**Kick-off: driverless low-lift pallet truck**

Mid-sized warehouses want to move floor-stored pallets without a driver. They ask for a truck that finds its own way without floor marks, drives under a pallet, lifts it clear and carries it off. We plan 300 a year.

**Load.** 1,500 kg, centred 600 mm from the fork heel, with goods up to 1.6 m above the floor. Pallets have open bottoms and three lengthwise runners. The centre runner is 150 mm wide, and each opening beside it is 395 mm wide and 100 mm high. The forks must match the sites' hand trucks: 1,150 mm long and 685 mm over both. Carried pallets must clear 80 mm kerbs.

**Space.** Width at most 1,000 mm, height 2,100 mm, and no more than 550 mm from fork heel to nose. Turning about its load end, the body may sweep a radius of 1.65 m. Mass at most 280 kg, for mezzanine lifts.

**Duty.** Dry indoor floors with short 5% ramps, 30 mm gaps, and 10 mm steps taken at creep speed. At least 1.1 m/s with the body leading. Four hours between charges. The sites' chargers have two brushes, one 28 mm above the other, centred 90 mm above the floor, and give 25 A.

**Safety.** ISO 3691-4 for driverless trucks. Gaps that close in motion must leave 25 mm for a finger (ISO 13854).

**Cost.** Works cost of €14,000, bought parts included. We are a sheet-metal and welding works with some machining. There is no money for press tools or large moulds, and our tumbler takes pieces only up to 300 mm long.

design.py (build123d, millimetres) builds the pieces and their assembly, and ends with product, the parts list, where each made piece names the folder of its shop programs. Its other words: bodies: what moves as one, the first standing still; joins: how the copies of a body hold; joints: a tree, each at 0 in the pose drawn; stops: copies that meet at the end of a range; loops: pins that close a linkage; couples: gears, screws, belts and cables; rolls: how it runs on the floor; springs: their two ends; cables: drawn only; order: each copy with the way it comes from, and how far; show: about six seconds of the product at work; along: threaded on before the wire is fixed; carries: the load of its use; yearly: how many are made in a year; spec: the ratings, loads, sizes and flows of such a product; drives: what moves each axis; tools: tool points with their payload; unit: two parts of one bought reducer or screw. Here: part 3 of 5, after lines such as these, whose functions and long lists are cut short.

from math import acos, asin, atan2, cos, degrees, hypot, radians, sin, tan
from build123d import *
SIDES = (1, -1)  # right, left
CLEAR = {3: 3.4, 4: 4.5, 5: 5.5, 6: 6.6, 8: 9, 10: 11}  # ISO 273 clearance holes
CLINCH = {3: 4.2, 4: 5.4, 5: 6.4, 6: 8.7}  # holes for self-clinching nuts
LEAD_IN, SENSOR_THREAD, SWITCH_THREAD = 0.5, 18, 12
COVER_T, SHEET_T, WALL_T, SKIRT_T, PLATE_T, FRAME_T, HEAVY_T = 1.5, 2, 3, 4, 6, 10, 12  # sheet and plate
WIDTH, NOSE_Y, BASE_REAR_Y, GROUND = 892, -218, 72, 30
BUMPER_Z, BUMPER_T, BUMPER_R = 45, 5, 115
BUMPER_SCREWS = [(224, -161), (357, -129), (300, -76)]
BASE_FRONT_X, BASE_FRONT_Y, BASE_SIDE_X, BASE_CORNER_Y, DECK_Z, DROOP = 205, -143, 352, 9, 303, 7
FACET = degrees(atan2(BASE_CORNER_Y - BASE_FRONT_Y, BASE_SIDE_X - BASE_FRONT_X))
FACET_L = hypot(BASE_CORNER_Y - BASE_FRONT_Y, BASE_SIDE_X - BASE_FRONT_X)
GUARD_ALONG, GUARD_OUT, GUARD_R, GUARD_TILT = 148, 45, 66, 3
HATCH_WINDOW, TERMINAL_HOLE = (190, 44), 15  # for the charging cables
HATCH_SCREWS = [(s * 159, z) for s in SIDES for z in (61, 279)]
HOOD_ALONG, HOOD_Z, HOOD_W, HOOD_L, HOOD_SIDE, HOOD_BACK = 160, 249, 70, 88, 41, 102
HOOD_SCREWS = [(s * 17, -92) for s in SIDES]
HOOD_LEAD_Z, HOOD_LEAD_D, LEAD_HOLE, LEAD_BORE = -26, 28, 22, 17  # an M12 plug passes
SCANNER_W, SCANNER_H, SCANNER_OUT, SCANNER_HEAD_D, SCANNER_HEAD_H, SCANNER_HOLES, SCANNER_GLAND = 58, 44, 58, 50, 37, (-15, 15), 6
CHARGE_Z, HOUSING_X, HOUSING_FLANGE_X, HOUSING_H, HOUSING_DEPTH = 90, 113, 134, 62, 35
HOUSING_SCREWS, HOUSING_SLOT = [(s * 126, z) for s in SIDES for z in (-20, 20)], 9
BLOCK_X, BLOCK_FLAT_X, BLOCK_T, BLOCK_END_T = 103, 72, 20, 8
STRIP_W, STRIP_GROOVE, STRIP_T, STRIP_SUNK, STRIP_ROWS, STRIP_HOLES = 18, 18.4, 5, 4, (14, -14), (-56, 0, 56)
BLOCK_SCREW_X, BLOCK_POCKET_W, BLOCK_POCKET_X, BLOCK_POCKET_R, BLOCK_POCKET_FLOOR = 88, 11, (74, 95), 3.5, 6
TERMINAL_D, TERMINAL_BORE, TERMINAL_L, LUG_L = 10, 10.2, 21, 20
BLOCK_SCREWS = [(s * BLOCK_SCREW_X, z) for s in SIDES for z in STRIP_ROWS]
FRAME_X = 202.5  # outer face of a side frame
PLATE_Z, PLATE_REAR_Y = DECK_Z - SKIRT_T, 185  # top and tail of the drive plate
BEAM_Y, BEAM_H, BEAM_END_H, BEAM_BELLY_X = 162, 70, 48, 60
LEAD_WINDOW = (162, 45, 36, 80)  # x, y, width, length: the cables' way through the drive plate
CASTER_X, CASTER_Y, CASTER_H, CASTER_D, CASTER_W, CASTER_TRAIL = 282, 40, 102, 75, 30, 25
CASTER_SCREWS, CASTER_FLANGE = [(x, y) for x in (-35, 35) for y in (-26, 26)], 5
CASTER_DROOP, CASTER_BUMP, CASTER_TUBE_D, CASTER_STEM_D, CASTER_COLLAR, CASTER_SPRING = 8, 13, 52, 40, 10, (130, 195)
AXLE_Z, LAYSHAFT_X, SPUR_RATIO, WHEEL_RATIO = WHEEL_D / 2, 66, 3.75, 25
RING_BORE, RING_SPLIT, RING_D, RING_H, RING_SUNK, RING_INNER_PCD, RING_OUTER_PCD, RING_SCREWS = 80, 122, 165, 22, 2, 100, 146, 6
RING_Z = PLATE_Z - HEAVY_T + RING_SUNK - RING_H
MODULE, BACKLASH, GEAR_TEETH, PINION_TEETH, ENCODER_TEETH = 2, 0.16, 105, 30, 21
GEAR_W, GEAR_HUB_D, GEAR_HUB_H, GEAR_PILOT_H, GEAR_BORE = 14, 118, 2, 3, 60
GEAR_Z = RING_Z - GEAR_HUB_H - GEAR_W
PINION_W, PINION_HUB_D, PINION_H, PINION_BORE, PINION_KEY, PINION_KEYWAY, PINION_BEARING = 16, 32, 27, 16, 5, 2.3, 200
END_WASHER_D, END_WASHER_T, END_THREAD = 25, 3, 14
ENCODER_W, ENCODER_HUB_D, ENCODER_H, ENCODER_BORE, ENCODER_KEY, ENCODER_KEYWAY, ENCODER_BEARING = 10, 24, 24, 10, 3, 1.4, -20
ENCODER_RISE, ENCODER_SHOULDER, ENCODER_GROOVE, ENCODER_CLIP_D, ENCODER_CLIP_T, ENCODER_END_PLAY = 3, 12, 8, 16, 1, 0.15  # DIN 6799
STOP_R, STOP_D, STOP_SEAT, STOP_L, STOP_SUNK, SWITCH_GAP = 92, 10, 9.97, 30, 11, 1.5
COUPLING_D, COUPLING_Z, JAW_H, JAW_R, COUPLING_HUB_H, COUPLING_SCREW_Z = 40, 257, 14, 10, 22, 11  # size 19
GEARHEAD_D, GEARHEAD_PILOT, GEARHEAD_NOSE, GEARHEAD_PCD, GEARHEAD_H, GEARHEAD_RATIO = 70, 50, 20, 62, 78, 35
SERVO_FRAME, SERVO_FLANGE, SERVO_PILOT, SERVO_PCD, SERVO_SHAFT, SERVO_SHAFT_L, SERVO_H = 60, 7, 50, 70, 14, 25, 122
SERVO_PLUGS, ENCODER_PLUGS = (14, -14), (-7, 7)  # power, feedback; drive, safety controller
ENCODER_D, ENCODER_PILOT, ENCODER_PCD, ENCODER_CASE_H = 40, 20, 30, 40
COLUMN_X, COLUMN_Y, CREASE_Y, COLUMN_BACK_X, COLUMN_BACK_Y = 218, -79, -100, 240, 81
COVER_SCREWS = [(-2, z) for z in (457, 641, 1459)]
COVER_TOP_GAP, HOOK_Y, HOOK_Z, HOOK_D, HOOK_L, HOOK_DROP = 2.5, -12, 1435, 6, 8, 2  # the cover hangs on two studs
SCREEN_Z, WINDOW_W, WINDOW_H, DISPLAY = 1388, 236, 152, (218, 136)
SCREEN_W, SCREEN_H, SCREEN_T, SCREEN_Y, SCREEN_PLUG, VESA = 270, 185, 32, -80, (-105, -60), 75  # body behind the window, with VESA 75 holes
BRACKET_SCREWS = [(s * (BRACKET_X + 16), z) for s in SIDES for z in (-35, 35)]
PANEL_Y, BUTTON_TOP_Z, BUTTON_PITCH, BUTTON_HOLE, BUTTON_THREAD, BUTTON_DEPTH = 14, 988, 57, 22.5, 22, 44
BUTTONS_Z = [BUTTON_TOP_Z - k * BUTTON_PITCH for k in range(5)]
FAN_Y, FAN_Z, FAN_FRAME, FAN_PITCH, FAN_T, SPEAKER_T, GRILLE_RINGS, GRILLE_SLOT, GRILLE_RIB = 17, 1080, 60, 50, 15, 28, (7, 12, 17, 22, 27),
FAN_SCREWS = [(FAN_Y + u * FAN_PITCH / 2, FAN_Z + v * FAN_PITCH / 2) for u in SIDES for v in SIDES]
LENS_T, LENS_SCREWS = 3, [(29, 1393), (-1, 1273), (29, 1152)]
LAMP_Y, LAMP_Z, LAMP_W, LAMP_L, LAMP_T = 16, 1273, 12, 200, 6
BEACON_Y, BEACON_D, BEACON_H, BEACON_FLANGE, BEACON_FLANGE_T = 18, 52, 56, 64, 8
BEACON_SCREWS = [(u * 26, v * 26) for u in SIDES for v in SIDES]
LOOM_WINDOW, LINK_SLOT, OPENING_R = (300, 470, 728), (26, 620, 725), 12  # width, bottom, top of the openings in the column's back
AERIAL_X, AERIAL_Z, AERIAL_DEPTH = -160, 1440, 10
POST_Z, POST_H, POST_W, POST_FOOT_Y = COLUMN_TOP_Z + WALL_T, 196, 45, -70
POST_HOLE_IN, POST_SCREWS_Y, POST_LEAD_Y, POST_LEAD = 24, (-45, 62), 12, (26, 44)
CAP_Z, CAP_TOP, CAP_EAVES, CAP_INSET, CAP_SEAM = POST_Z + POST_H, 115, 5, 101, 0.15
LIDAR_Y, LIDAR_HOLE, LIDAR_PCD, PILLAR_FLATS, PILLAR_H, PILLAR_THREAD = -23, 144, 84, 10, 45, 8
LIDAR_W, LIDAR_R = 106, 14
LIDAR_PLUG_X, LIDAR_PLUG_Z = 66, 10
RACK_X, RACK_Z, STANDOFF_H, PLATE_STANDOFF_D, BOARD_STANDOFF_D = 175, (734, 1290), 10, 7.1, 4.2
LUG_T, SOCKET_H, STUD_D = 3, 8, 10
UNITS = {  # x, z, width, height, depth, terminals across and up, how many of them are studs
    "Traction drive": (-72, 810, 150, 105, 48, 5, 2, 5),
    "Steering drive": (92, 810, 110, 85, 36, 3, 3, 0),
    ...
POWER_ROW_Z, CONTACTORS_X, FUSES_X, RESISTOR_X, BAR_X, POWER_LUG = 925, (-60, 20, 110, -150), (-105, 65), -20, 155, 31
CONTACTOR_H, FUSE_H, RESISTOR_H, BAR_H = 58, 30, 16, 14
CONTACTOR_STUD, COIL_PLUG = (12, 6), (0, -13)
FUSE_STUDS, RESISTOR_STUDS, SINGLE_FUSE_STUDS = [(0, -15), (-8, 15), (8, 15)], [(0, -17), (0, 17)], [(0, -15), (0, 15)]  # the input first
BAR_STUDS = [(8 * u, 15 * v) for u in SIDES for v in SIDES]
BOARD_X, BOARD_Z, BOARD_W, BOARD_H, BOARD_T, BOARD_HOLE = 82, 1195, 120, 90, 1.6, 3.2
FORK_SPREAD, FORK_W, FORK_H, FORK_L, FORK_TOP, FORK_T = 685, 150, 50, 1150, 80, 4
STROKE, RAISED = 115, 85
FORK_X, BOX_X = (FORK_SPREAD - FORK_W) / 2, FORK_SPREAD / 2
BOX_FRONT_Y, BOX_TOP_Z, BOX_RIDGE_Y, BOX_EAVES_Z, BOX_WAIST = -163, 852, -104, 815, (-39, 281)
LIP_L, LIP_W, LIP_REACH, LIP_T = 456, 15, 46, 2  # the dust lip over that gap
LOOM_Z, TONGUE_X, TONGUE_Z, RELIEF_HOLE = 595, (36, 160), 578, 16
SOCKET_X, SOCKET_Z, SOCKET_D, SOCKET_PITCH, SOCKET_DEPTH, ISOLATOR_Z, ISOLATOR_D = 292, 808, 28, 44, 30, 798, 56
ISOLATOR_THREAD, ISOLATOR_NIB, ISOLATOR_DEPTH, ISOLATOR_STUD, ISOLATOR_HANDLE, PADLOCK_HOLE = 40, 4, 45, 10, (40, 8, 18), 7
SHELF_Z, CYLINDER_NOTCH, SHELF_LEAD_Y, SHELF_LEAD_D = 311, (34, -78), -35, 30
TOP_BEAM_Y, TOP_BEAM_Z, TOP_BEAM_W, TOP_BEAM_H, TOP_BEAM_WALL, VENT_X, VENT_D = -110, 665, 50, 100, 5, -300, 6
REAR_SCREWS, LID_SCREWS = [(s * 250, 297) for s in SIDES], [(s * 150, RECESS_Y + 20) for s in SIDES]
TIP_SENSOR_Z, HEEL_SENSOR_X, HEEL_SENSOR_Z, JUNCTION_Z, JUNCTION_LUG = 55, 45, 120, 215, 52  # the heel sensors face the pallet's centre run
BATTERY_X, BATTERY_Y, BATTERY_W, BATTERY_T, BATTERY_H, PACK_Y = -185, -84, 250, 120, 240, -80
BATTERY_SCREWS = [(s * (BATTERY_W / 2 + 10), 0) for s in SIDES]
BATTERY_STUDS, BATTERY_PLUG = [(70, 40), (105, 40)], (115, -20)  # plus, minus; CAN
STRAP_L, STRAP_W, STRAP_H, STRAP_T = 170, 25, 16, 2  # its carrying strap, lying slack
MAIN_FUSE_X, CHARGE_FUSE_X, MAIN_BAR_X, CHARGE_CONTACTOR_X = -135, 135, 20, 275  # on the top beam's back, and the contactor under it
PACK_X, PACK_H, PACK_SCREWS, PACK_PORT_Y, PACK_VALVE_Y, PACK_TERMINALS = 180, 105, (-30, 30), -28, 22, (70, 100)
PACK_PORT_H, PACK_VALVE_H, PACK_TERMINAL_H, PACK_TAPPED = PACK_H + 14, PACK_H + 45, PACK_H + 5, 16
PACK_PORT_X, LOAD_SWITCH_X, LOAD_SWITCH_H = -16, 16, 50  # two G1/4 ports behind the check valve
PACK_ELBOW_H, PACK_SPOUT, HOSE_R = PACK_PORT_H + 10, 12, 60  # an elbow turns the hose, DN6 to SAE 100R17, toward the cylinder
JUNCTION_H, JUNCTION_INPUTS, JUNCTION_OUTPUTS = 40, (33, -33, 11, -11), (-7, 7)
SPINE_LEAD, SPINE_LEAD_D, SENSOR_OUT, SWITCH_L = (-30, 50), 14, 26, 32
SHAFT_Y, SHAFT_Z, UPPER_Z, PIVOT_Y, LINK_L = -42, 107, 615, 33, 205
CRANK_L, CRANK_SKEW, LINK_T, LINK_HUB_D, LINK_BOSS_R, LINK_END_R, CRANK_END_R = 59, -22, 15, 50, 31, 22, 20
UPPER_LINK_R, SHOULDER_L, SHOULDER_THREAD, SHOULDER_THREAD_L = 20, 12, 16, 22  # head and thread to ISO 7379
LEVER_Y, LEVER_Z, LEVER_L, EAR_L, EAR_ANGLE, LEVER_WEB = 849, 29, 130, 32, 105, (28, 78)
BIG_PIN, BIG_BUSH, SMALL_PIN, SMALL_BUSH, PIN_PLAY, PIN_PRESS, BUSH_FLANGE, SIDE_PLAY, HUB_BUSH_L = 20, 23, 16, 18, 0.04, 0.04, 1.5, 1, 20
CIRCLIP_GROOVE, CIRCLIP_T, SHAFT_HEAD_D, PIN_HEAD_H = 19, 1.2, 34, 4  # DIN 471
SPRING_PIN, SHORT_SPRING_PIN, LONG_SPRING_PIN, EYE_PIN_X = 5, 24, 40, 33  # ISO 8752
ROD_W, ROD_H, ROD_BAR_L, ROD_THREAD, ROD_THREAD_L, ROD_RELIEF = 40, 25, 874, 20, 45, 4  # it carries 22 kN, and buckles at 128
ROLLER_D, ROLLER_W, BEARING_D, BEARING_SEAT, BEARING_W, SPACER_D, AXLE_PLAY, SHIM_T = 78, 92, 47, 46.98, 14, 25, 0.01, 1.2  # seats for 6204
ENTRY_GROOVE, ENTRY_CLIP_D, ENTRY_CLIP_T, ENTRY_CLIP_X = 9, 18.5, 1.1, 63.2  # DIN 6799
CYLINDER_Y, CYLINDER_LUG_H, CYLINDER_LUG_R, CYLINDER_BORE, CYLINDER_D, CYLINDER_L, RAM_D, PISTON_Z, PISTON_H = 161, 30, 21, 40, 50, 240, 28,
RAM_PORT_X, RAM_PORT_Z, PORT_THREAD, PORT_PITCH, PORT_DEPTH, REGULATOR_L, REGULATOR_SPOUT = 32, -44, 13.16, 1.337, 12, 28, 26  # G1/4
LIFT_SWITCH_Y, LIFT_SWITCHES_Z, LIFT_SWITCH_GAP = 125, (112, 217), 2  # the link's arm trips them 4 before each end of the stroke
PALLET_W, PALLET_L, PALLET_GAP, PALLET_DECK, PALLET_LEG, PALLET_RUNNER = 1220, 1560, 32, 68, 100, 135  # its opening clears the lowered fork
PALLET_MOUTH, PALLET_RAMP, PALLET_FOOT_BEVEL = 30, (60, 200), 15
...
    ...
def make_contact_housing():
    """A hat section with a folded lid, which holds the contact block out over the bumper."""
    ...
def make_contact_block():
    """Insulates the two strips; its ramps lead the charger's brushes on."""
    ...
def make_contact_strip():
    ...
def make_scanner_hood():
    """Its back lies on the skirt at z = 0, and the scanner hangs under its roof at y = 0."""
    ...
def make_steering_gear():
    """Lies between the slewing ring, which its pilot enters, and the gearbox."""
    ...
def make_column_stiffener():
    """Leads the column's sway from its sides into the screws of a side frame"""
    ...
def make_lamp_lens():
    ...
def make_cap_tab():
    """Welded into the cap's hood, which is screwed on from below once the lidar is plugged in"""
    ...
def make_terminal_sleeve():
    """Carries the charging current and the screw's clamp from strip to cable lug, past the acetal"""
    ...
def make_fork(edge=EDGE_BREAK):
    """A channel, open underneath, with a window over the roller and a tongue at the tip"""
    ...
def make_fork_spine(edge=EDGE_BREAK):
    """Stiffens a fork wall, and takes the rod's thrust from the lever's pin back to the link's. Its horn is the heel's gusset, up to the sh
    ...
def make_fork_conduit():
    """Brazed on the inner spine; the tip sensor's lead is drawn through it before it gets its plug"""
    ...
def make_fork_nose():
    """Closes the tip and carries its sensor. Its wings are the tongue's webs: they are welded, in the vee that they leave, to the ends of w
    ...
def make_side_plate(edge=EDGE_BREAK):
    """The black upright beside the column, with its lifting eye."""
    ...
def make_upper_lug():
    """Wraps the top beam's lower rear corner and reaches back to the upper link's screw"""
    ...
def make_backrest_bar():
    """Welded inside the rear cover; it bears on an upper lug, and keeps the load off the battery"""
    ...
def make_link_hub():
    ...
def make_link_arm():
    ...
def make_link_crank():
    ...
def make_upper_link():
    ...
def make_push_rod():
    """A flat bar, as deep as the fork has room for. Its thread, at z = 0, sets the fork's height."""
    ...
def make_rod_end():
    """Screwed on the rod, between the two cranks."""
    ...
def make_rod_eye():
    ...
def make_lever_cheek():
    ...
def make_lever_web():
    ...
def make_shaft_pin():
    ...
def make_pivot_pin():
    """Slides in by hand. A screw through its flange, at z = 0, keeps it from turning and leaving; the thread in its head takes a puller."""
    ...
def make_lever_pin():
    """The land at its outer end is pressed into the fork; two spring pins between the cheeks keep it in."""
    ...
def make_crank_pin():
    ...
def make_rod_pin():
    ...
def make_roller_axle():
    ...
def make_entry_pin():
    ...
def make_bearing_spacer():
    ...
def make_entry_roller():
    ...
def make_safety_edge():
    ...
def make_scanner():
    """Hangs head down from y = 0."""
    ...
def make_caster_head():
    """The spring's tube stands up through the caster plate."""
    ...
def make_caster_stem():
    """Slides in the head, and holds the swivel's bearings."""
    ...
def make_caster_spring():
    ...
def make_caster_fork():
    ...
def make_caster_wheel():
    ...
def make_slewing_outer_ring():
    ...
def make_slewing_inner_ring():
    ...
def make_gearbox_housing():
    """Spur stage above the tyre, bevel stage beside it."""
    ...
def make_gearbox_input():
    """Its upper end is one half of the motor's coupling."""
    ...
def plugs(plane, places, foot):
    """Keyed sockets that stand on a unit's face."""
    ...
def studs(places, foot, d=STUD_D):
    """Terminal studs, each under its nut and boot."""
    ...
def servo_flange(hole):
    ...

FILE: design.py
def make_gearhead_housing():
    """Its nose reaches through the drive plate, and holds the output bearing close to the pinion."""
    pilot, flange = (GEARHEAD_PILOT - PIN_PLAY) / 2, GEARHEAD_H - 12
    with BuildPart() as housing:
        turned((0, -GEARHEAD_NOSE), (pilot - LEAD_IN, -GEARHEAD_NOSE), (pilot, LEAD_IN - GEARHEAD_NOSE), (pilot, 0), (GEARHEAD_D / 2, 0), (GEARHEAD_D / 2, 20),
               (SERVO_FRAME / 2, 22), (SERVO_FRAME / 2, flange), (0, flange))
        pad(XY, servo_flange(4), flange, GEARHEAD_H)
        for d, low, high in ((25.2, -GEARHEAD_NOSE, 24), (42, 23.9, 46), (22.2, 46, GEARHEAD_H), (30.2, 55.9, 64.1), (SERVO_PILOT, GEARHEAD_H - 4, GEARHEAD_H)):
            bores(XY, CENTRE, d, low, high)
        bores(XY, bolt_circle(GEARHEAD_PCD, 4, 45), 5, 0, 11)
    return housing.part


def make_gearhead_output():
    """Shaft, carrier and planets."""
    r, end, shoulder = (PINION_BORE - 0.01) / 2, GEAR_Z - PLATE_Z, PINION_Z + PINION_H - PLATE_Z
    with BuildPart() as shaft:
        turned((0, end), (r - LEAD_IN, end), (r, end + LEAD_IN), (r, shoulder), (12.5, shoulder), (12.5, 24), (20, 24), (20, 32), (0, 32))
        bosses(XY, bolt_circle(26, 3), 15, 32, 45.9)
        block((r - 3, r + 2), (-PINION_KEY / 2, PINION_KEY / 2), (end + 2, end + 24))  # its fitted key
        bores(XY, CENTRE, 5, end, end + END_THREAD)
    return shaft.part


def make_gearhead_sun():
    top, floor = GEARHEAD_H - 5, GEARHEAD_H - SERVO_SHAFT_L - 1
    with BuildPart() as sun:
        turned((0, 32.2), (5.3, 32.2), (5.3, 46.2), (11, 46.2), (11, 56), (15, 56), (15, 64), (11, 64), (11, top), (SERVO_SHAFT / 2, top),
               (SERVO_SHAFT / 2, floor), (0, floor))
        block((0, SERVO_SHAFT / 2 + PINION_KEYWAY), (-PINION_KEY / 2, PINION_KEY / 2), (floor, top), Mode.SUBTRACT)
    return sun.part


def make_steering_motor():
    pilot, r = (SERVO_PILOT - PIN_PLAY) / 2, SERVO_FRAME / 2
    with BuildPart() as motor:
        pad(XY, servo_flange(CLEAR[4]), 0, SERVO_FLANGE)
        turned((0, -3), (pilot - LEAD_IN, -3), (pilot, LEAD_IN - 3), (pilot, 0), (r - 0.5, 0), (r - 0.5, 94), (r - 3, 96), (r - 3, SERVO_H, 3),
               (0, SERVO_H))  # stator, encoder
        plugs(XY, [(x, 0) for x in SERVO_PLUGS], SERVO_H)
        bores(XY, CENTRE, SERVO_SHAFT + 0.2, -3, 105.2)
        bores(XY, CENTRE, 31, 17.8, 78.2)
    return motor.part


def make_steering_rotor():
    r = (SERVO_SHAFT - 0.01) / 2
    with BuildPart() as rotor:
        turned((0, -SERVO_SHAFT_L), (r - LEAD_IN, -SERVO_SHAFT_L), (r, LEAD_IN - SERVO_SHAFT_L), (r, 18), (15, 18), (15, 78), (r, 78), (r, 105), (0, 105))
        block((r - 3, r + 2), (-PINION_KEY / 2, PINION_KEY / 2), (2 - SERVO_SHAFT_L, -6))  # its fitted key
    return rotor.part


def make_steering_encoder():
    pilot = (ENCODER_PILOT - PIN_PLAY) / 2
    with BuildPart() as case:
        turned((0, -4), (pilot - LEAD_IN, -4), (pilot, LEAD_IN - 4), (pilot, 0), (ENCODER_D / 2, 0), (ENCODER_D / 2, ENCODER_CASE_H, 3), (0, ENCODER_CASE_H))
        plugs(XY, [(0, y) for y in ENCODER_PLUGS], ENCODER_CASE_H)
        bores(XY, CENTRE, ENCODER_SHOULDER + 0.2, -4, 20.2)
        bores(XY, bolt_circle(ENCODER_PCD, 3), 3, 0, 7)
    return case.part


def make_encoder_shaft():
    r, collar, groove = (ENCODER_BORE - 0.01) / 2, ENCODER_SHOULDER / 2, ENCODER_GROOVE / 2
    end, seat = GEAR_Z - PLATE_Z, ENCODER_GEAR_Z - PLATE_Z
    under, shoulder = seat - ENCODER_CLIP_T - 0.05, seat + ENCODER_H + ENCODER_END_PLAY
    with BuildPart() as shaft:
        turned((0, end), (r - LEAD_IN, end), (r, end + LEAD_IN), (r, under), (groove, under), (groove, seat), (r, seat), (r, shoulder), (collar, shoulder), (collar, 20), (0, 20))
        block((r - 1.8, r + 1.2), (-ENCODER_KEY / 2, ENCODER_KEY / 2), (seat + 2, seat + 22))  # its fitted key
    return shaft.part


def make_limit_switch():
    """Senses at z = 0; it is screwed in to set its gap, and locked by a nut."""
    with BuildPart() as switch:
        bosses(XY, CENTRE, SWITCH_THREAD, 0, SWITCH_L - 10)
        bosses(XY, CENTRE, 10, SWITCH_L - 10, SWITCH_L)
    return switch.part


def make_pallet_sensor():
    """Its thread runs from its lock nut at z = 0 into the plate; its socket is at the far end."""
    with BuildPart() as sensor:
        bosses(XY, CENTRE, SENSOR_THREAD, -FORK_T, SENSOR_OUT - 10)
        pad(XY, hexagon(22), 0, 5)
        bosses(XY, CENTRE, 10, SENSOR_OUT - 10, SENSOR_OUT)
    return sensor.part


def make_cylinder_barrel():
    r, gland = CYLINDER_D / 2, PISTON_Z + STROKE + PISTON_H
    with BuildPart() as barrel:
        pad(YZ, contour((-20, 32), (-20, -20, 19), (20, -20, 19), (20, 32)), SIDE_PLAY - FORKED_W / 2, FORKED_W / 2 - SIDE_PLAY)
        turned((0, 26), (r, 26), (r, gland), (r + 3, gland), (r + 3, CYLINDER_L), (0, CYLINDER_L))
        bores(XY, CENTRE, CYLINDER_BORE, PISTON_Z, gland)
        bores(XY, CENTRE, RAM_D + 0.1, gland, CYLINDER_L)
        bores(XY, CENTRE, 20, PISTON_Z - 5, PISTON_Z)
        bores(YZ, CENTRE, BIG_PIN, -r, r)
    return barrel.part


def make_cylinder_ram():
    """The oil comes down the hollow ram, so that the hose rises with the power pack."""
    piston = CYLINDER_BORE / 2 - 0.05
    with BuildPart() as ram:
        pad(YZ, contour((-20, -32), (-20, 20, 19), (20, 20, 19), (20, -32)), SIDE_PLAY - FORKED_W / 2, FORKED_W / 2 - SIDE_PLAY)
        turned((0, -RAM_L), (piston, -RAM_L), (piston, PISTON_H - RAM_L), (RAM_D / 2, PISTON_H - RAM_L), (RAM_D / 2, -26), (0, -26))
        bosses(YZ, [(0, RAM_PORT_Z)], 20, 0, RAM_PORT_X)  # port, G1/4
        bores(YZ, [(0, RAM_PORT_Z)], PORT_THREAD, RAM_PORT_X - PORT_DEPTH - 2, RAM_PORT_X)
        bores(YZ, [(0, RAM_PORT_Z)], 6, 0, RAM_PORT_X)
        bores(XY, CENTRE, 8, -RAM_L, RAM_PORT_Z + 4)
        bores(YZ, CENTRE, BIG_PIN, -RAM_D, RAM_D)
    return ram.part


def make_flow_regulator():
    """Screwed straight into the ram, so that it holds the lowering speed even if the hose bursts."""
    with BuildPart() as valve:
        pad(XY, hexagon(19), 0, REGULATOR_L)
        bosses(XY, CENTRE, PORT_THREAD, -PORT_DEPTH, 0)
        bosses(XZ, [(0, REGULATOR_L / 2)], 14, 0, REGULATOR_SPOUT)
        bores(XY, CENTRE, 6, -PORT_DEPTH, REGULATOR_L / 2 + 4)
        bores(XZ, [(0, REGULATOR_L / 2)], 6, 0, REGULATOR_SPOUT)
    return valve.part

def make_power_pack():
    """Tank, valve block and motor in a row."""
    axis = [(0, PACK_H / 2 + 1)]
    with BuildPart() as pack:
        block((-30, 30), (-50, 50), (0, PACK_H))
        bosses(YZ, axis, 100, -140, -30)
        bosses(YZ, axis, 85, 30, 145)
        bosses(XY, [(PACK_PORT_X, PACK_PORT_Y)], 18, PACK_H, PACK_ELBOW_H)  # port with an adjustable elbow, G1/4
        bosses(YZ, [(PACK_PORT_Y, PACK_PORT_H)], 14, PACK_PORT_X - PACK_SPOUT, PACK_PORT_X)
        bores(XY, [(LOAD_SWITCH_X, PACK_PORT_Y)], PORT_THREAD, PACK_H - PORT_DEPTH - 2, PACK_H)  # gauge port, G1/4
        bosses(XY, [(0, PACK_VALVE_Y)], 34, PACK_H, PACK_VALVE_H)  # lowering valve
        bosses(XY, [(-100, 0)], 24, PACK_H - 8, PACK_H + 10)  # filler
        bosses(XY, [(x, 0) for x in PACK_TERMINALS], 10, PACK_H - 14, PACK_TERMINAL_H)  # motor terminals
        bores(XY, [(0, y) for y in PACK_SCREWS], 8, 0, PACK_TAPPED)
    return pack.part


def make_load_switch():
    """Feels the cylinder's pressure: 9 bar empty, 25 with 200 kg, 127 with the full load."""
    with BuildPart() as switch:
        pad(XY, hexagon(19), 0, 12)
        turned((0, -PORT_DEPTH), (PORT_THREAD / 2, -PORT_DEPTH), (PORT_THREAD / 2, 0), (9, 0), (9, LOAD_SWITCH_H - 12), (6, LOAD_SWITCH_H - 10), (6, LOAD_SWITCH_H),
               (0, LOAD_SWITCH_H))
    return switch.part


def make_battery():
    with BuildPart() as battery:
        with BuildSketch():
            RectangleRounded(BATTERY_W + 38, BATTERY_T - 20, 6)
            circles(BATTERY_SCREWS, CLEAR[6])
        extrude(amount=LUG_T)
        with BuildSketch():
            RectangleRounded(BATTERY_W, BATTERY_T, 8)
        extrude(amount=BATTERY_H)
        studs(BATTERY_STUDS, BATTERY_H)
        plugs(XY, [BATTERY_PLUG], BATTERY_H)
        strap = both_sides([(STRAP_L / 2 - 2 * STRAP_H, BATTERY_H + STRAP_H), (STRAP_L / 2, BATTERY_H)])
        pad(XZ, bent(strap[::-1], STRAP_T, 20), -STRAP_W / 2, STRAP_W / 2)
    return battery.part


def make_unit(name):
    """An electronic unit on its mounting plate."""
    _, _, width, height, depth, _, _, power = UNITS[name]
    with BuildPart() as unit:
        with BuildSketch():
            RectangleRounded(width + 28, height, 4)
            circles(unit_lugs(name), CLEAR[4])
        extrude(amount=LUG_T)
        block((-width / 2, width / 2), (-height / 2, height / 2), (0, depth))
        plugs(XY, unit_sockets(name)[power:], depth)
        if power:
            studs(unit_sockets(name)[:power], depth)
    return unit.part


def power_foot():
    with BuildSketch() as foot:
        SlotOverall(2 * POWER_LUG + 14, 26, rotation=90)
        circles([(0, s * POWER_LUG) for s in SIDES], CLEAR[4])
    return foot.sketch


def make_contactor():
    with BuildPart() as contactor:
        pad(XY, power_foot(), 0, LUG_T)
        bosses(XY, CENTRE, 46, 0, CONTACTOR_H)
        studs(both_sides([CONTACTOR_STUD]), CONTACTOR_H)
        plugs(XY, [COIL_PLUG], CONTACTOR_H)
    return contactor.part


def power_block(width, height, terminals, d=STUD_D):
    with BuildPart() as body:
        pad(XY, power_foot(), 0, LUG_T)
        block((-width / 2, width / 2), (-24, 24), (0, height))
        studs(terminals, height, d)
    return body.part


def make_fuse_holder():
    """One input stud feeds both fuses."""
    return power_block(32, FUSE_H, FUSE_STUDS)


def make_single_fuse_holder():
    return power_block(26, FUSE_H, SINGLE_FUSE_STUDS)


def make_minus_bar():
    return power_block(32, BAR_H, BAR_STUDS)


def make_precharge_resistor():
    return power_block(16, RESISTOR_H, RESISTOR_STUDS, 6)


def make_isolator():
    """Its plate lies on the panel at z = 0, where a nib keeps it from turning; the handle takes a padlock when it is off."""
    rim, neck, (length, width, height) = ISOLATOR_D / 2, ISOLATOR_THREAD / 2, ISOLATOR_HANDLE
    with BuildPart() as isolator:
        turned((0, -ISOLATOR_DEPTH), (neck - 1, -ISOLATOR_DEPTH), (neck - 1, -14), (neck, -14), (neck, 0), (rim, 0), (rim, 1.5), (rim - 2, 2.5), (0, 2.5))
        bosses(XY, [(0, neck)], ISOLATOR_NIB, 0.5 - WALL_T, 0)
        pad(YZ, contour(*both_sides([(length / 2, 0), (length / 2, height, 6)])), -width / 2, width / 2)
        bores(YZ, [(length / 4, 10)], PADLOCK_HOLE, -width / 2, width / 2)
        studs([(0, s * ISOLATOR_STUD) for s in SIDES], -ISOLATOR_DEPTH - SOCKET_H)
    return isolator.part


def make_junction_box():
    half = JUNCTION_H / 2
    with BuildPart() as box:
        with BuildSketch():
            RectangleRounded(2 * JUNCTION_LUG + 14, JUNCTION_H, 4)
            circles([(s * JUNCTION_LUG, 0) for s in SIDES], CLEAR[4])
        extrude(amount=LUG_T)
        block((-45, 45), (-half, half), (0, 40))
        bosses(XZ, [(x, SENSOR_OUT) for x in JUNCTION_INPUTS], 12, half, half + SOCKET_H)
        bosses(XZ, [(x, -SHELF_LEAD_Y - PLATE_T) for x in JUNCTION_OUTPUTS], 11, -half - SOCKET_H, -half)
    return box.part


def make_touch_screen():
    """Its glass lies at z = 0."""
    with BuildPart() as screen:
        with BuildSketch():
            RectangleRounded(SCREEN_W, SCREEN_H, 6)
        extrude(amount=-SCREEN_T)
        with BuildSketch():
            Rectangle(*DISPLAY)
        extrude(amount=-0.5, mode=Mode.SUBTRACT)
        plugs(XY, [SCREEN_PLUG], -SCREEN_T - SOCKET_H)
        bores(XY, [(u * VESA / 2, v * VESA / 2) for u in SIDES for v in SIDES], 4, -SCREEN_T, 9 - SCREEN_T)
    return screen.part


def make_panel_part(*head):
    """A 22 mm panel part: head profile outside from z = 0, thread and plug inside."""
    with BuildPart() as part:
        turned((0, -BUTTON_DEPTH), (5, -BUTTON_DEPTH), (5, -36), (10, -36), (10, -14), (BUTTON_THREAD / 2, -14), (BUTTON_THREAD / 2, 0), *head)
    return part.part


def make_stop_button():
    return make_panel_part((15, 0), (15, 5), (12, 7), (12, 13), (19, 14), (20, 20), (17, 25, 4), (0, 27))


def make_start_button():
    return make_panel_part((15, 0), (15, 4), (13, 5), (13, 12), (15, 13), (15, 19, 2), (0, 20))


def make_key_switch():
    with BuildPart() as switch:
        add(make_panel_part((15, 0), (15, 4), (13, 5), (13, 14), (15, 15), (15, 22), (0, 22)))
        pad(YZ, contour((-13, 22), (13, 22), (13, 38, 4), (-13, 38, 4)), -3, 3)
    return switch.part


def make_flat_button():
    return make_panel_part((14, 0), (14, 1.5), (11, 3), (10, 3), (10, 2), (0, 2))


def make_pendant_socket():
    return make_panel_part((15, 0), (15, 3), (13, 4), (13, 10, 2), (0, 10))


def make_aerial():
    with BuildPart() as aerial:
        turned((0, -AERIAL_DEPTH), (BUTTON_THREAD / 2, -AERIAL_DEPTH), (BUTTON_THREAD / 2, 0), (24, 0), (20, 42, 10), (0, 44))
    return aerial.part


def make_ring_nut():
    with BuildPart() as nut:
        pad(XY, hexagon(26), 0, 5)
        bores(XY, CENTRE, BUTTON_THREAD, 0, 5)
    return nut.part


def make_charge_socket():
    """A diamond flange under a sprung flap."""
    with BuildPart() as socket:
        with BuildSketch():
            add(hull((-SOCKET_PITCH / 2, 0, 7), (0, -2, 19), (SOCKET_PITCH / 2, 0, 7), (0, 2, 19)))
            circles([(s * SOCKET_PITCH / 2, 0) for s in SIDES], CLEAR[4])
        extrude(amount=LUG_T)
        turned((0, -SOCKET_DEPTH), (SOCKET_D / 2 - 0.5, -SOCKET_DEPTH), (SOCKET_D / 2 - 0.5, 0), (16, 0), (16, 9, 2), (0, 10))
        pad(YZ, contour((10, 0), (31, 0, 2), (31, 9, 3), (10, 9)), -9, 9)
    return socket.part


def square_frame():
    with BuildSketch() as frame:
        RectangleRounded(FAN_FRAME, FAN_FRAME, 4)
        circles([(y - FAN_Y, z - FAN_Z) for y, z in FAN_SCREWS], 4)
    return frame.sketch


def make_fan():
    with BuildPart() as fan:
        pad(XY, square_frame(), -FAN_T, 0)
        bores(XY, CENTRE, FAN_FRAME - 4, -FAN_T, 0)
        bosses(XY, CENTRE, 24, -FAN_T, -1)
        with Locations((0, 0, 1 - FAN_T)):
            Box(FAN_FRAME - 2, 3, 2)
            Box(3, FAN_FRAME - 2, 2)
        with Locations((0, 0, -FAN_T / 2)):
            with PolarLocations(18, 7):
                Box(17, 13, 1, rotation=(35, 0, 0))
    return fan.part


def make_speaker():
    with BuildPart() as speaker:
        pad(XY, square_frame(), -8, 0)
        turned((0, -SPEAKER_T), (16, -SPEAKER_T), (16, -18), (27, -8), (0, -8))
        bores(XY, CENTRE, FAN_FRAME - 6, -3, 0)
    return speaker.part


def make_lamp_bar():
    with BuildPart() as bar:
        block((-LAMP_W / 2, LAMP_W / 2), (-LAMP_L / 2, LAMP_L / 2), (-LAMP_T, 0))
    return bar.part


def make_beacon():
    with BuildPart() as beacon:
        with BuildSketch():
            RectangleRounded(BEACON_FLANGE, BEACON_FLANGE, 6)
            circles(BEACON_SCREWS, 3)
        extrude(amount=-BEACON_FLANGE_T)
        r, top = BEACON_D / 2, WALL_T + BEACON_H
        turned((0, 0), (r, 0), (r, top - 2, 2), (r - 4, top - 2), (r - 5, top), (0, top))
    return beacon.part


def make_lidar_base():
    with BuildPart() as base:
        with BuildSketch():
            RectangleRounded(LIDAR_W, LIDAR_W, LIDAR_R)
        extrude(amount=20)
        bosses(YZ, [(0, LIDAR_PLUG_Z)], 12, 0, LIDAR_PLUG_X)
        bores(XY, [(x, y - LIDAR_Y) for x, y in LIDAR_SCREWS], 5, 0, 10)
    return base.part


def make_lidar_window():
    with BuildPart() as head:
        with BuildSketch(XY.offset(20)):
            RectangleRounded(LIDAR_W, LIDAR_W, LIDAR_R)
        extrude(amount=44)
        fillet(head.edges().group_by(Axis.Z)[-1], 3)
        turned((0, 64), (45, 64), (44, 76), (40, 104), (0, 104))
    return head.part


def make_lidar_lid():
    with BuildPart() as lid:
        turned((0, 104), (38, 104), (38, 109), (41, 114), (48, 117), (48, 120), (45, 122), (0, 122))
    return lid.part


def make_load_roller():
    half, seat, shoulder = ROLLER_W / 2, BEARING_SEAT / 2, SPACER_L / 2
    with BuildPart() as roller:
        turned((seat, 1 - half), (seat + 1, -half), (ROLLER_D / 2, -half, 4), (ROLLER_D / 2, half, 4), (seat + 1, half), (seat, half - 1), (seat, shoulder),
               (20, shoulder), (20, -shoulder), (seat, -shoulder))
    return roller.part


def make_dust_lip():
    """Its foot sticks to the box's recess at y = 0; its soft blade covers the gap, and never touches the column."""
    with BuildPart() as lip:
        pad(YZ, contour((0, 0), (-LIP_REACH, 0), (-LIP_REACH, -LIP_T / 2), (-LIP_T, -LIP_T, LIP_T), (-LIP_T, -LIP_W), (0, -LIP_W)), -LIP_L / 2, LIP_L / 2)
    return lip.part


# Standard parts

def make_ring(outside, bore, length):
    with BuildPart() as ring:
        turned((bore / 2, 0), (outside / 2, 0), (outside / 2, length), (bore / 2, length))
    return ring.part


def make_flanged_bush(length):
    with BuildPart() as bush:
        turned((BIG_PIN / 2, -length), (BIG_BUSH / 2, -length), (BIG_BUSH / 2, 0), (15, 0), (15, BUSH_FLANGE), (BIG_PIN / 2, BUSH_FLANGE))
    return bush.part


def make_spring_pin(length):
    with BuildPart() as pin:
        r = SPRING_PIN / 2
        turned((r - 1, 0), (r - 0.3, 0), (r, 1), (r, length - 1), (r - 0.3, length), (r - 1, length))
        block((0, r), (-0.25, 0.25), (0, length), Mode.SUBTRACT)
    return pin.part


def make_shoulder_screw():
    """Its shoulder seats on z = 0."""
    thread, r, head = SHOULDER_THREAD / 2, (BIG_PIN - PIN_PLAY) / 2, SHOULDER_L + 14
    with BuildPart() as screw:
        turned((0, -SHOULDER_THREAD_L), (thread, -SHOULDER_THREAD_L), (thread, 0), (r, 0), (r, SHOULDER_L), (15, SHOULDER_L), (15, head - 1), (14, head), (0, head))
        cut(XY, hexagon(10), head - 9, head)
    return screw.part


def make_lidar_pillar():
    with BuildPart() as pillar:
        pad(XY, hexagon(PILLAR_FLATS), 0, PILLAR_H)
        bosses(XY, CENTRE, 5, PILLAR_H, PILLAR_H + PILLAR_THREAD)
        bores(XY, CENTRE, 5, 0, PILLAR_THREAD + 2)
    return pillar.part


def make_hook_stud():
    with BuildPart() as stud:
        bosses(XY, CENTRE, HOOK_D, 0, HOOK_L)
    return stud.part


def make_grommet(hole, bore, grip):
    """Its groove holds the wall from z = 0 to z = grip; it is pushed in from above."""
    lip, barb = hole / 2 + 2, hole / 2 + 0.8
    with BuildPart() as grommet:
        turned((bore / 2, -1.5), (hole / 2 - 0.5, -1.5), (barb, 0), (hole / 2, 0), (hole / 2, grip), (lip, grip), (lip, grip + 1.5), (bore / 2, grip + 1.5))
    return grommet.part


def make_grommet_strip(width, height, wall):
    """Lines a window that cables pass, in a wall from z = 0 up."""
    with BuildPart() as strip:
        for grown, start, end, mode in ((4, -1.5, 0, Mode.ADD), (0, 0, wall, Mode.ADD), (4, wall, wall + 1.5, Mode.ADD), (-1.5, -1.5, wall + 1.5, Mode.SUBTRACT)):
            with BuildSketch(XY.offset(start)):
                RectangleRounded(width + 2 * grown, height + 2 * grown, OPENING_R + grown)
            extrude(amount=end - start, mode=mode)
    return strip.part


def make_circlip():
    groove, thickness = CIRCLIP_GROOVE, CIRCLIP_T
    with BuildPart() as clip:
        with BuildSketch():
            with Locations((0, -0.5)):
                Circle(groove / 2 + 2.3)
            with Locations((0, groove / 2 + 1.5)):
                RectangleRounded(11, 5, 2)
            circles(CENTRE, groove)
            circles([(s * 3, groove / 2 + 1.8) for s in SIDES], 1.8)
            window(0, groove / 2 + 2, 1.6, 8, 0.1)
        extrude(amount=-thickness)
    return clip.part


def make_e_clip(outside, groove, thickness):
    with BuildPart() as clip:
        with BuildSketch():
            Circle(outside / 2)
            circles(CENTRE, groove)
            window(0, outside / 2, 0.85 * groove, outside, 0.1)
        extrude(amount=thickness)
    return clip.part


def make_clinch_nut(d):
    """Its body stands on z = 0, and its shank lies in the sheet."""
    outside, height = {3: (6.3, 1.5), 4: (7.9, 2), 5: (8.7, 2), 6: (11, 4)}[d]
    with BuildPart() as nut:
        turned((d / 2, -0.9), (CLINCH[d] / 2, -0.9), (CLINCH[d] / 2, 0), (outside / 2, 0), (outside / 2, height), (d / 2, height))
    return nut.part


def make_cable_lug():
    with BuildPart() as lug:
        with BuildSketch():
            with Locations((3, 0)):
                SlotCenterToCenter(6, TERMINAL_D)
            circles(CENTRE, 5.3)
        extrude(amount=1)
        bosses(YZ, [(0, 3.5)], 7, 9, LUG_L)
    return lug.part


def make_dowel(length):
    with BuildPart() as dowel:
        turned((0, 0), (STOP_D / 2 - 1, 0), (STOP_D / 2, 1), (STOP_D / 2, length - 1), (STOP_D / 2 - 1, length), (0, length))
    return dowel.part


def make_cap_screw(d, length):
    head, key = {3: (5.5, 2.5), 4: (7, 3), 5: (8.5, 4), 6: (10, 5), 8: (13, 6), 10: (16, 8)}[d]
    with BuildPart() as screw:
        turned((0, -length), (d / 2, -length), (d / 2, 0), (head / 2, 0), (head / 2, 0.9 * d), (head / 2 - 0.1 * d, d), (0, d))
        cut(XY, hexagon(key), 0.45 * d, d)
    return screw.part


def make_button_screw(d, length):
    head, key = {3: (5.7, 2), 4: (7.6, 2.5), 5: (9.5, 3), 6: (10.5, 4)}[d]
    with BuildPart() as screw:
        turned((0, -length), (d / 2, -length), (d / 2, 0), (head / 2, 0), (head / 2, 0.1 * d), (0.4 * head, 0.35 * d), (0.26 * head, 0.55 * d), (0, 0.55 * d))
        cut(XY, hexagon(key), 0.2 * d, d)
    return screw.part


def make_hexagon_bolt(d, length, flats, height):
    with BuildPart() as bolt:
        pad(XY, hexagon(flats), 0, height)
        bosses(XY, CENTRE, d, -length, 0)
    return bolt.part


def make_countersunk_screw(d, length):
    with BuildPart() as screw:
        turned((0, -length), (d / 2, -length), (d / 2, -0.62 * d), (1.12 * d, 0), (0, 0))
        cut(XY, hexagon(0.6 * d), -0.4 * d, 0)
    return screw.part


def make_set_screw(d, length):
    with BuildPart() as screw:
        turned((0, -length), (0.38 * d, -length), (d / 2, 0.12 * d - length), (d / 2, 0), (0, 0))
        cut(XY, hexagon(d / 2), -0.4 * d, 0)
    return screw.part


def make_nut(d, flats, height):
    with BuildPart() as nut:
        pad(XY, hexagon(flats), 0, height)
        bores(XY, CENTRE, d, 0, height)
    return nut.part


# The load

def make_pallet():
    """An open-bottom plastic pallet on three runners; its deck lies on z = 0."""
    half = PALLET_W / 2
    with BuildPart() as pallet:
        pad(XY, contour(*both_sides([(half, 0, 30), (half, PALLET_L, 30)])), PALLET_MOUTH, PALLET_DECK)
        extrude(pallet.faces().sort_by(Axis.Z)[0], PALLET_MOUTH + PALLET_LEG, taper=3)
        chamfer(pallet.faces().sort_by(Axis.Z)[0].edges(), PALLET_FOOT_BEVEL)
        for s in SIDES:
            inner, outer = s * 75, s * (half - PALLET_RUNNER - 5)
            cut(XZ, contour((inner - 5 * s, -PALLET_LEG), (inner, 0), (outer, 0), (outer + 5 * s, -PALLET_LEG)), -PALLET_L, 0)
            cut(YZ, contour((0, 0), (0, PALLET_MOUTH), (PALLET_RAMP[0], PALLET_MOUTH), (PALLET_RAMP[1], 0)), *sorted((inner, outer)))
        with BuildSketch(YZ):
            with Locations(*[(PALLET_L * (0.5 + s * 0.21), -30) for s in SIDES]):
                RectangleRounded(300, 80, 20)
        extrude(amount=half, both=True, mode=Mode.SUBTRACT)
        with BuildSketch(XY.offset(PALLET_DECK)):
            with Locations((0, PALLET_L / 2)):
                with GridLocations(PALLET_W - 48, 70, 2, 21):
                    Rectangle(20, 45)
        extrude(amount=-25, mode=Mode.SUBTRACT)
    return pallet.part


def make_carton(size):
    with BuildPart() as carton:
        Box(*size, align=(Align.CENTER, Align.MIN, Align.MIN))
    return carton.part


# Places of the copies

X, Y, Z = Vector(1, 0, 0), Vector(0, 1, 0), Vector(0, 0, 1)
PLATE_UNDER, BACK_INSIDE, SHELF_TOP = PLATE_Z - HEAVY_T, COLUMN_BACK_Y - SHEET_T, SHELF_Z + WALL_T
TO_X = Rot(0, 90, 0)  # lays a turned piece across the truck


def in_mesh(at, bearing, teeth, steps):
    """A small gear's place, turned so that its teeth enter the steering gear's; steps turn it on by whole teeth."""
    return Pos(*at) * Rot(0, 0, (bearing + 180 + (bearing * GEAR_TEETH + 180) / teeth) % (360 / teeth) + steps * 360 / teeth)


def across(frame, x, y=0, z=0, way=1):
    """On an axis across the truck, looking to the right or to the left."""
    return frame * facing((x, y, z), way * X)


def on_beam(x, out=0):
    """On the top beam's back, half way up, where it is least strained; local y runs to the right."""
    return LIFT * upright((x, TOP_BEAM_Y + TOP_BEAM_W / 2 + out, TOP_BEAM_Z + TOP_BEAM_H / 2), Y).location * Rot(0, 0, 90)


def level(frame, way=1):
    """Lays a pin across the truck, with its cross holes along the frame's z."""
    return frame * upright((0, 0, 0), way * X).location


def guard_place(s):
    """On the sloping top edge of a facet, tilted up from it."""
    fall = degrees(atan2(DECK_Z - deck_z(BASE_SIDE_X), FACET_L))
    return Pos(s * BASE_FRONT_X, BASE_FRONT_Y, DECK_Z) * Rot(0, 0, s * FACET) * Rot(0, s * fall, 0) * Rot(-GUARD_TILT, 0, 0) * Pos(0, 0, -SKIRT_T / 2)


PINION, ENCODER_GEAR = in_mesh(PINION_AT, PINION_BEARING, PINION_TEETH, 0), in_mesh(ENCODER_AT, ENCODER_BEARING, ENCODER_TEETH, -1)
SERVO = Pos(*PINION_AT, PLATE_Z + GEARHEAD_H)
WHEEL = Pos(0, 0, AXLE_Z) * TO_X
HOUSING = Pos(0, BASE_FRONT_Y - SHEET_T, CHARGE_Z)
BLOCK = HOUSING * XZ.location * Pos(0, 0, HOUSING_DEPTH)
STRIP_TOP = BLOCK_T - STRIP_SUNK + STRIP_T
HOODS = [facet_plane(s, HOOD_ALONG, HOOD_Z).location for s in SIDES]
CASTERS = [Pos(s * CASTER_X, CASTER_Y) for s in SIDES]
FORKS = [LIFT * Pos(s * FORK_X, 0, 0) for s in SIDES]
LINKS, LEVERS, RODS = ([Pos(s * FORK_X, 0, 0) * frame for s in SIDES] for frame in (LINK, LEVER, ROD))
ROLLERS = [lever * Pos(0, LEVER_L, 0) for lever in LEVERS]
SCREEN = XZ.location * Pos(0, SCREEN_Z, -SCREEN_Y)
BOX_FRONT = LIFT * XZ.location * Pos(0, 0, -BOX_FRONT_Y)
JUNCTION = LIFT * XZ.location * Pos(0, JUNCTION_Z, PLATE_T)
BATTERY, PACK = LIFT * Pos(BATTERY_X, BATTERY_Y, SHELF_TOP), LIFT * Pos(PACK_X, PACK_Y, SHELF_TOP)
BOARD = on_rack(BOARD_X, BOARD_Z, STANDOFF_H - SHEET_T)
BUTTONS = [on_side(1, PANEL_Y, z) for z in BUTTONS_Z] + [on_side(-1, PANEL_Y, BUTTON_TOP_Z)]
AERIAL, PENDANT = facing((AERIAL_X, COLUMN_BACK_Y, AERIAL_Z), Y), on_side(-1, PANEL_Y, BUTTONS_Z[2])
ISOLATOR, LOAD_SWITCH = BOX_FRONT * Pos(-SOCKET_X, ISOLATOR_Z), PACK * Pos(LOAD_SWITCH_X, PACK_PORT_Y, PACK_H)
CHARGE_CONTACTOR = LIFT * Plane((CHARGE_CONTACTOR_X, TOP_BEAM_Y, TOP_BEAM_Z), Y, -Z).location  # hangs head down; its y runs to the right
FANS = [on_side(s, FAN_Y, FAN_Z, COVER_T + SHEET_T) for s in SIDES]
FLAG_Z = GEAR_Z + GEAR_W - STOP_SUNK + STOP_L  # top of the gear's stop pin
STEER_SENSORS = [Pos(*p, FLAG_Z + SWITCH_GAP) for p in STEER_SWITCHES]
LIFT_SENSORS = [facing((ARM_X - LINK_T / 2 - LIFT_SWITCH_GAP, LIFT_SWITCH_Y, z), -X) for z in LIFT_SWITCHES_Z]
TIP_SENSORS = [fork * facing((0, FORK_L - FORK_T, TIP_SENSOR_Z), -Y) for fork in FORKS]
HEEL_SENSORS = [LIFT * facing((s * HEEL_SENSOR_X, -PLATE_T, HEEL_SENSOR_Z), -Y) for s in SIDES]
PIVOT_PINS = [level(Pos(s * (FRAME_X - FRAME_T), PIVOT_Y, PIVOT_Z), -s) for s in SIDES]
PIVOT_PINS += [level(Pos(at + X * (FORKED_W / 2 + FRAME_T)) * Rot(turn, 0, 0)) for at, turn in ((CYLINDER_FOOT, 0), (CYLINDER_HEAD, 180))]
SHOULDERS = [across(UPPER, s * (FRAME_X - FRAME_T), y, 0, -s) for s in SIDES for y in (-LINK_L, 0)]
SHAFT_PINS = [across(LIFT, s * (BOX_X + PLATE_T), SHAFT_Y, SHAFT_Z, s) for s in SIDES]
CRANK_PINS = [link * Pos(0, *CRANK_PIN) * Rot(CRANK_SKEW - 90, 0, 0) for link in LINKS]
EYES, LEVER_PINS = [rod * Pos(0, ROD_L, 0) for rod in RODS], [fork * Pos(0, LEVER_Y, LEVER_Z) for fork in FORKS]
REGULATOR = level(Pos(CYLINDER_HEAD) * CYLINDER_TURN * Pos(RAM_PORT_X, 0, RAM_PORT_Z))
COUPLING = Pos(0, 0, COUPLING_Z + JAW_H)
TERMINALS = [BLOCK * Pos(0, y, BLOCK_T - STRIP_SUNK - TERMINAL_L) for y in STRIP_ROWS]
CABLE_LUGS = [at * Rot(0, 0, turn) * Rot(180, 0, 0) for at, turn in zip(TERMINALS, (180, 0))]
LOAD = LIFT * Pos(0, PALLET_GAP, FORK_TOP)

# Screws that go into clinch nuts
ON_HATCH = [facing((x, BASE_FRONT_Y - SHEET_T, z), -Y) for x, z in HATCH_SCREWS]
ON_HOUSING = [HOUSING * facing((x, -SHEET_T, z), -Y) for x, z in HOUSING_SCREWS]
ON_BLOCK = [BLOCK * Pos(*p, BLOCK_POCKET_FLOOR) for p in BLOCK_SCREWS]
ON_HOODS = [at * Pos(*p, WALL_T) for at in HOODS for p in HOOD_SCREWS]
ON_COVER = [on_side(s, y, z, 0) for s in SIDES for y, z in COVER_SCREWS]
ON_LENSES = [on_side(s, y, z, COVER_T - LENS_T) for s in SIDES for y, z in LENS_SCREWS]
ON_BRACKET = [facing((x, COLUMN_BACK_Y, SCREEN_Z + z), Y) for x, z in BRACKET_SCREWS]
ON_UNITS = [on_rack(*p, LUG_T) for p in UNIT_SCREWS]
ON_POSTS = [facing((p.X, p.Y, z), way) for z, way in ((POST_Z + WALL_T, Z), (CAP_Z - WALL_T, -Z)) for p in POST_SCREWS]
ON_LID = [LIFT * Pos(*p, BOX_TOP_Z) for p in LID_SCREWS]
ON_SOCKET = [BOX_FRONT * Pos(SOCKET_X + s * SOCKET_PITCH / 2, SOCKET_Z, LUG_T) for s in SIDES]
ON_BATTERY = [BATTERY * Pos(*p, LUG_T) for p in BATTERY_SCREWS]

if __name__ == "__main__":
    side_frame, cylinder_lug, link_lug = make_side_frame(), make_cylinder_lug(), make_link_lug()
    caster_plate, guard, outrigger = make_caster_plate(), make_scanner_guard(), make_outrigger()
    strip, hood, scanner, lens, lamp_bar, pillar = make_contact_strip(), make_scanner_hood(), make_scanner(), make_lamp_lens(), make_lamp_bar(), make_lidar_pillar()
    fork, spine, nose, side_plate, upper_lug = make_fork(), make_fork_spine(), make_fork_nose(), make_side_plate(), make_upper_lug()
    hub, arm, crank, upper_link = make_link_hub(), make_link_arm(), make_link_crank(), make_upper_link()

    push_rod, rod_eye, rod_end, conduit, backrest, tab = make_push_rod(), make_rod_eye(), make_rod_end(), make_fork_conduit(), make_backrest_bar(), make_cap_tab()
    cheek, web, roller = make_lever_cheek(), make_lever_web(), make_load_roller()
    spacer, shim, entry_roller = make_bearing_spacer(), make_ring(28, BIG_PIN, SHIM_T), make_entry_roller()
    pivot_pin, shoulder_screw, shaft_pin, crank_pin = make_pivot_pin(), make_shoulder_screw(), make_shaft_pin(), make_crank_pin()
    lever_pin, rod_pin, axle, entry_pin = make_lever_pin(), make_rod_pin(), make_roller_axle(), make_entry_pin()
    short_spring_pin, long_spring_pin, hook_stud = make_spring_pin(SHORT_SPRING_PIN), make_spring_pin(LONG_SPRING_PIN), make_hook_stud()
    caster_head, caster_stem, caster_spring, caster_fork, caster_wheel = make_caster_head(), make_caster_stem(), make_caster_spring(), make_caster_fork(), make_caster_wheel()
    contactor, fuse_holder, single_fuse_holder, minus_bar = make_contactor(), make_fuse_holder(), make_single_fuse_holder(), make_minus_bar()
    ring_nut, e_clip = make_ring_nut(), make_e_clip(ENTRY_CLIP_D, ENTRY_GROOVE, ENTRY_CLIP_T)
    stop_button, flat_button, limit_switch, pallet_sensor = make_stop_button(), make_flat_button(), make_limit_switch(), make_pallet_sensor()
    hub_bush, arm_bush, ear_bush = make_flanged_bush(HUB_BUSH_L), make_flanged_bush(LINK_T), make_ring(SMALL_BUSH, SMALL_PIN, LINK_T)
    inner_bush, rod_bush, upper_bush = (make_ring(BIG_BUSH, BIG_PIN, length) for length in (HUB_BUSH_L, ROD_W, FRAME_T))
    hood_grommet, post_grommet = make_grommet(LEAD_HOLE, LEAD_BORE, SKIRT_T), make_grommet_strip(*POST_LEAD, 2 * WALL_T)
    spine_grommet = make_grommet(SPINE_LEAD_D, 8, PLATE_T)
    plate_grommet, relief = make_grommet_strip(*LEAD_WINDOW[2:], HEAVY_T), make_grommet(RELIEF_HOLE, 6.6, WALL_T)
    stiffener, terminal_sleeve, cable_lug, switch_nut = make_column_stiffener(), make_terminal_sleeve(), make_cable_lug(), make_nut(SWITCH_THREAD, 18, 6)
    nut_m3, nut_m4, nut_m5, nut_m6 = map(make_clinch_nut, CLINCH)
    inner_ring, outer_ring = make_ring(28.6, BIG_PIN, BEARING_W), make_ring(BEARING_D, 29.2, BEARING_W)
    circlip, stop_pin, jam_nut, terminal_nut = make_circlip(), make_dowel(STOP_L), make_nut(ROD_THREAD, 30, 10), make_nut(5, 8, 4.7)
    plate_standoff, board_standoff = make_ring(PLATE_STANDOFF_D, 4, STANDOFF_H), make_ring(BOARD_STANDOFF_D, 3, STANDOFF_H)
    m3x8, m3x10, m4x8, m4x10, m5x10, m5x12, m6x12 = (make_button_screw(*size) for size in ((3, 8), (3, 10), (4, 8), (4, 10), (5, 10), (5, 12), (6, 12)))
    cap_m3x16, cap_m4x16, cap_m5x20, cap_m6x12, cap_m6x40 = (make_cap_screw(*size) for size in ((3, 16), (4, 16), (5, 20), (6, 12), (6, 40)))
    cap_m8x16, cap_m8x25, cap_m10x20 = (make_cap_screw(*size) for size in ((8, 16), (8, 25), (10, 20)))
    sunk_m5x12, sunk_m5x16, sunk_m5x35 = (make_countersunk_screw(5, length) for length in (12, 16, 35))
    hexagon_m6x12 = make_hexagon_bolt(6, 12, 10, 4)
    carton, upper_carton = make_carton(CARTON), make_carton(UPPER_CARTON)
    FLIP = {1: Rot(0, 0, 0), -1: Rot(0, 180, 0)}  # a flat piece turned over for the left side
    assembly = Compound(children=[
        Pos(0, 0, PLATE_Z) * make_drive_plate(),  # Drive plate-1
        *[Pos(s * FRAME_MID_X, 0, 0) * side_frame for s in SIDES],  # Side frame
        Pos(0, BEAM_Y, PLATE_UNDER) * make_cross_beam(),  # Cross beam-1
        *[Pos(at) * Rot(turn, 0, 0) * Pos(s * (FORKED_W + FRAME_T) / 2, 0, 0) * cylinder_lug for at, turn in ((CYLINDER_FOOT, 0), (CYLINDER_HEAD, 180)) for s in SIDES],  # Cylinder lug
        *[at * Pos(0, 0, CASTER_H + FRAME_T / 2) * FLIP[s] * caster_plate for s, at in zip(SIDES, CASTERS)],  # Caster plate
        *[Pos(s * (FRAME_X + FORKED_W + FRAME_T / 2), PIVOT_Y, PIVOT_Z) * link_lug for s in SIDES],  # Link lug
        make_skirt(),  # Skirt-1
        Pos(0, 0, DECK_Z) * make_deck(),  # Deck-1
        *[guard_place(s) * FLIP[s] * guard for s in SIDES],  # Scanner guard
        *[Pos(0, 0, BUMPER_Z - PLATE_T / 2) * FLIP[s] * outrigger for s in SIDES],  # Outrigger
        Pos(0, 0, BUMPER_Z) * make_bumper_plate(),  # Bumper plate-1
        Pos(0, 0, GROUND) * make_edge_rail(),  # Edge rail-1
        Pos(0, 0, GROUND) * make_safety_edge(),  # Safety edge-1
        *[Pos(s * x, y, BUMPER_Z + BUMPER_T) * sunk_m5x12 for s in SIDES for x, y in BUMPER_SCREWS],  # Bumper screw
        Pos(0, BASE_FRONT_Y, 0) * make_hatch(),  # Hatch-1
        *[at * m6x12 for at in ON_HATCH],  # Hatch screw
        *[behind(at, SHEET_T + SKIRT_T) * nut_m6 for at in ON_HATCH],  # Hatch nut
        upright((0, BASE_FRONT_Y, CHARGE_Z), -Y).location * make_grommet_strip(*HATCH_WINDOW, SHEET_T),  # Hatch grommet-1
        *[Pos(s * LEAD_WINDOW[0], LEAD_WINDOW[1], PLATE_UNDER) * plate_grommet for s in SIDES],  # Plate grommet
        HOUSING * make_contact_housing(),  # Contact housing-1
        *[at * m4x8 for at in ON_HOUSING],  # Housing screw
        *[behind(at, 2 * SHEET_T) * nut_m4 for at in ON_HOUSING],  # Housing nut
        BLOCK * make_contact_block(),  # Contact block-1
        *[at * m4x10 for at in ON_BLOCK],  # Block screw
        *[behind(at, BLOCK_POCKET_FLOOR + SHEET_T) * nut_m4 for at in ON_BLOCK],  # Block nut
        *[BLOCK * Pos(0, y, BLOCK_T - STRIP_SUNK) * strip for y in STRIP_ROWS],  # Contact strip
        *[BLOCK * Pos(x, y, STRIP_TOP) * sunk_m5x16 for y in STRIP_ROWS for x in STRIP_HOLES if x],  # Strip screw
        *[BLOCK * Pos(0, y, STRIP_TOP) * sunk_m5x35 for y in STRIP_ROWS],  # Terminal screw
        *[at * terminal_sleeve for at in TERMINALS],  # Terminal sleeve
        *[at * cable_lug for at in CABLE_LUGS],  # Cable lug
        *[at * Pos(0, 0, 1) * terminal_nut for at in CABLE_LUGS],  # Terminal nut
        *[at * hood for at in HOODS],  # Scanner hood
        *[at * m5x10 for at in ON_HOODS],  # Hood screw
        *[behind(at, WALL_T + SKIRT_T) * nut_m5 for at in ON_HOODS],  # Hood nut
        *[at * Pos(0, HOOD_LEAD_Z, -SKIRT_T) * hood_grommet for at in HOODS],  # Hood grommet
        *[at * Pos(0, -WALL_T, SCANNER_OUT) * scanner for at in HOODS],  # Safety scanner
        *[at * facing((0, 0, SCANNER_OUT + z), Y) * m4x10 for at in HOODS for z in SCANNER_HOLES],  # Scanner screw
        *[at * caster_head for at in CASTERS],  # Caster head
        *[at * caster_stem for at in CASTERS],  # Caster stem
        *[at * Pos(0, 0, CASTER_SPRING[0]) * caster_spring for at in CASTERS],  # Caster spring
        *[at * caster_fork for at in CASTERS],  # Caster fork
        *[across(at, 0, CASTER_TRAIL, CASTER_D / 2) * caster_wheel for at in CASTERS],  # Caster wheel
        *[at * facing((*p, CASTER_H - CASTER_FLANGE), -Z) * cap_m8x16 for at in CASTERS for p in CASTER_SCREWS],  # Caster screw

        Pos(0, 0, RING_Z) * make_slewing_outer_ring(),  # Slewing bearing outer ring-1
        Pos(0, 0, RING_Z) * make_slewing_inner_ring(),  # Slewing bearing inner ring-1
        *[Pos(*p, PLATE_Z) * cap_m8x25 for p in bolt_circle(RING_OUTER_PCD, RING_SCREWS)],  # Outer ring screw
        *[Pos(*p, RING_Z + RING_H - 8) * cap_m6x40 for p in bolt_circle(RING_INNER_PCD, RING_SCREWS)],  # Inner ring screw
        Pos(0, 0, GEAR_Z) * make_steering_gear(),  # Steering gear-1
        *[Pos(*p) * stop_pin for p in [(0, STOP_R, FLAG_Z - STOP_L), *[(x, y, PLATE_Z - STOP_L) for x, y in STOPS]]],  # Stop pin
        make_gearbox_housing(),  # Gearbox housing-1
        make_gearbox_input(),  # Gearbox input pinion-1
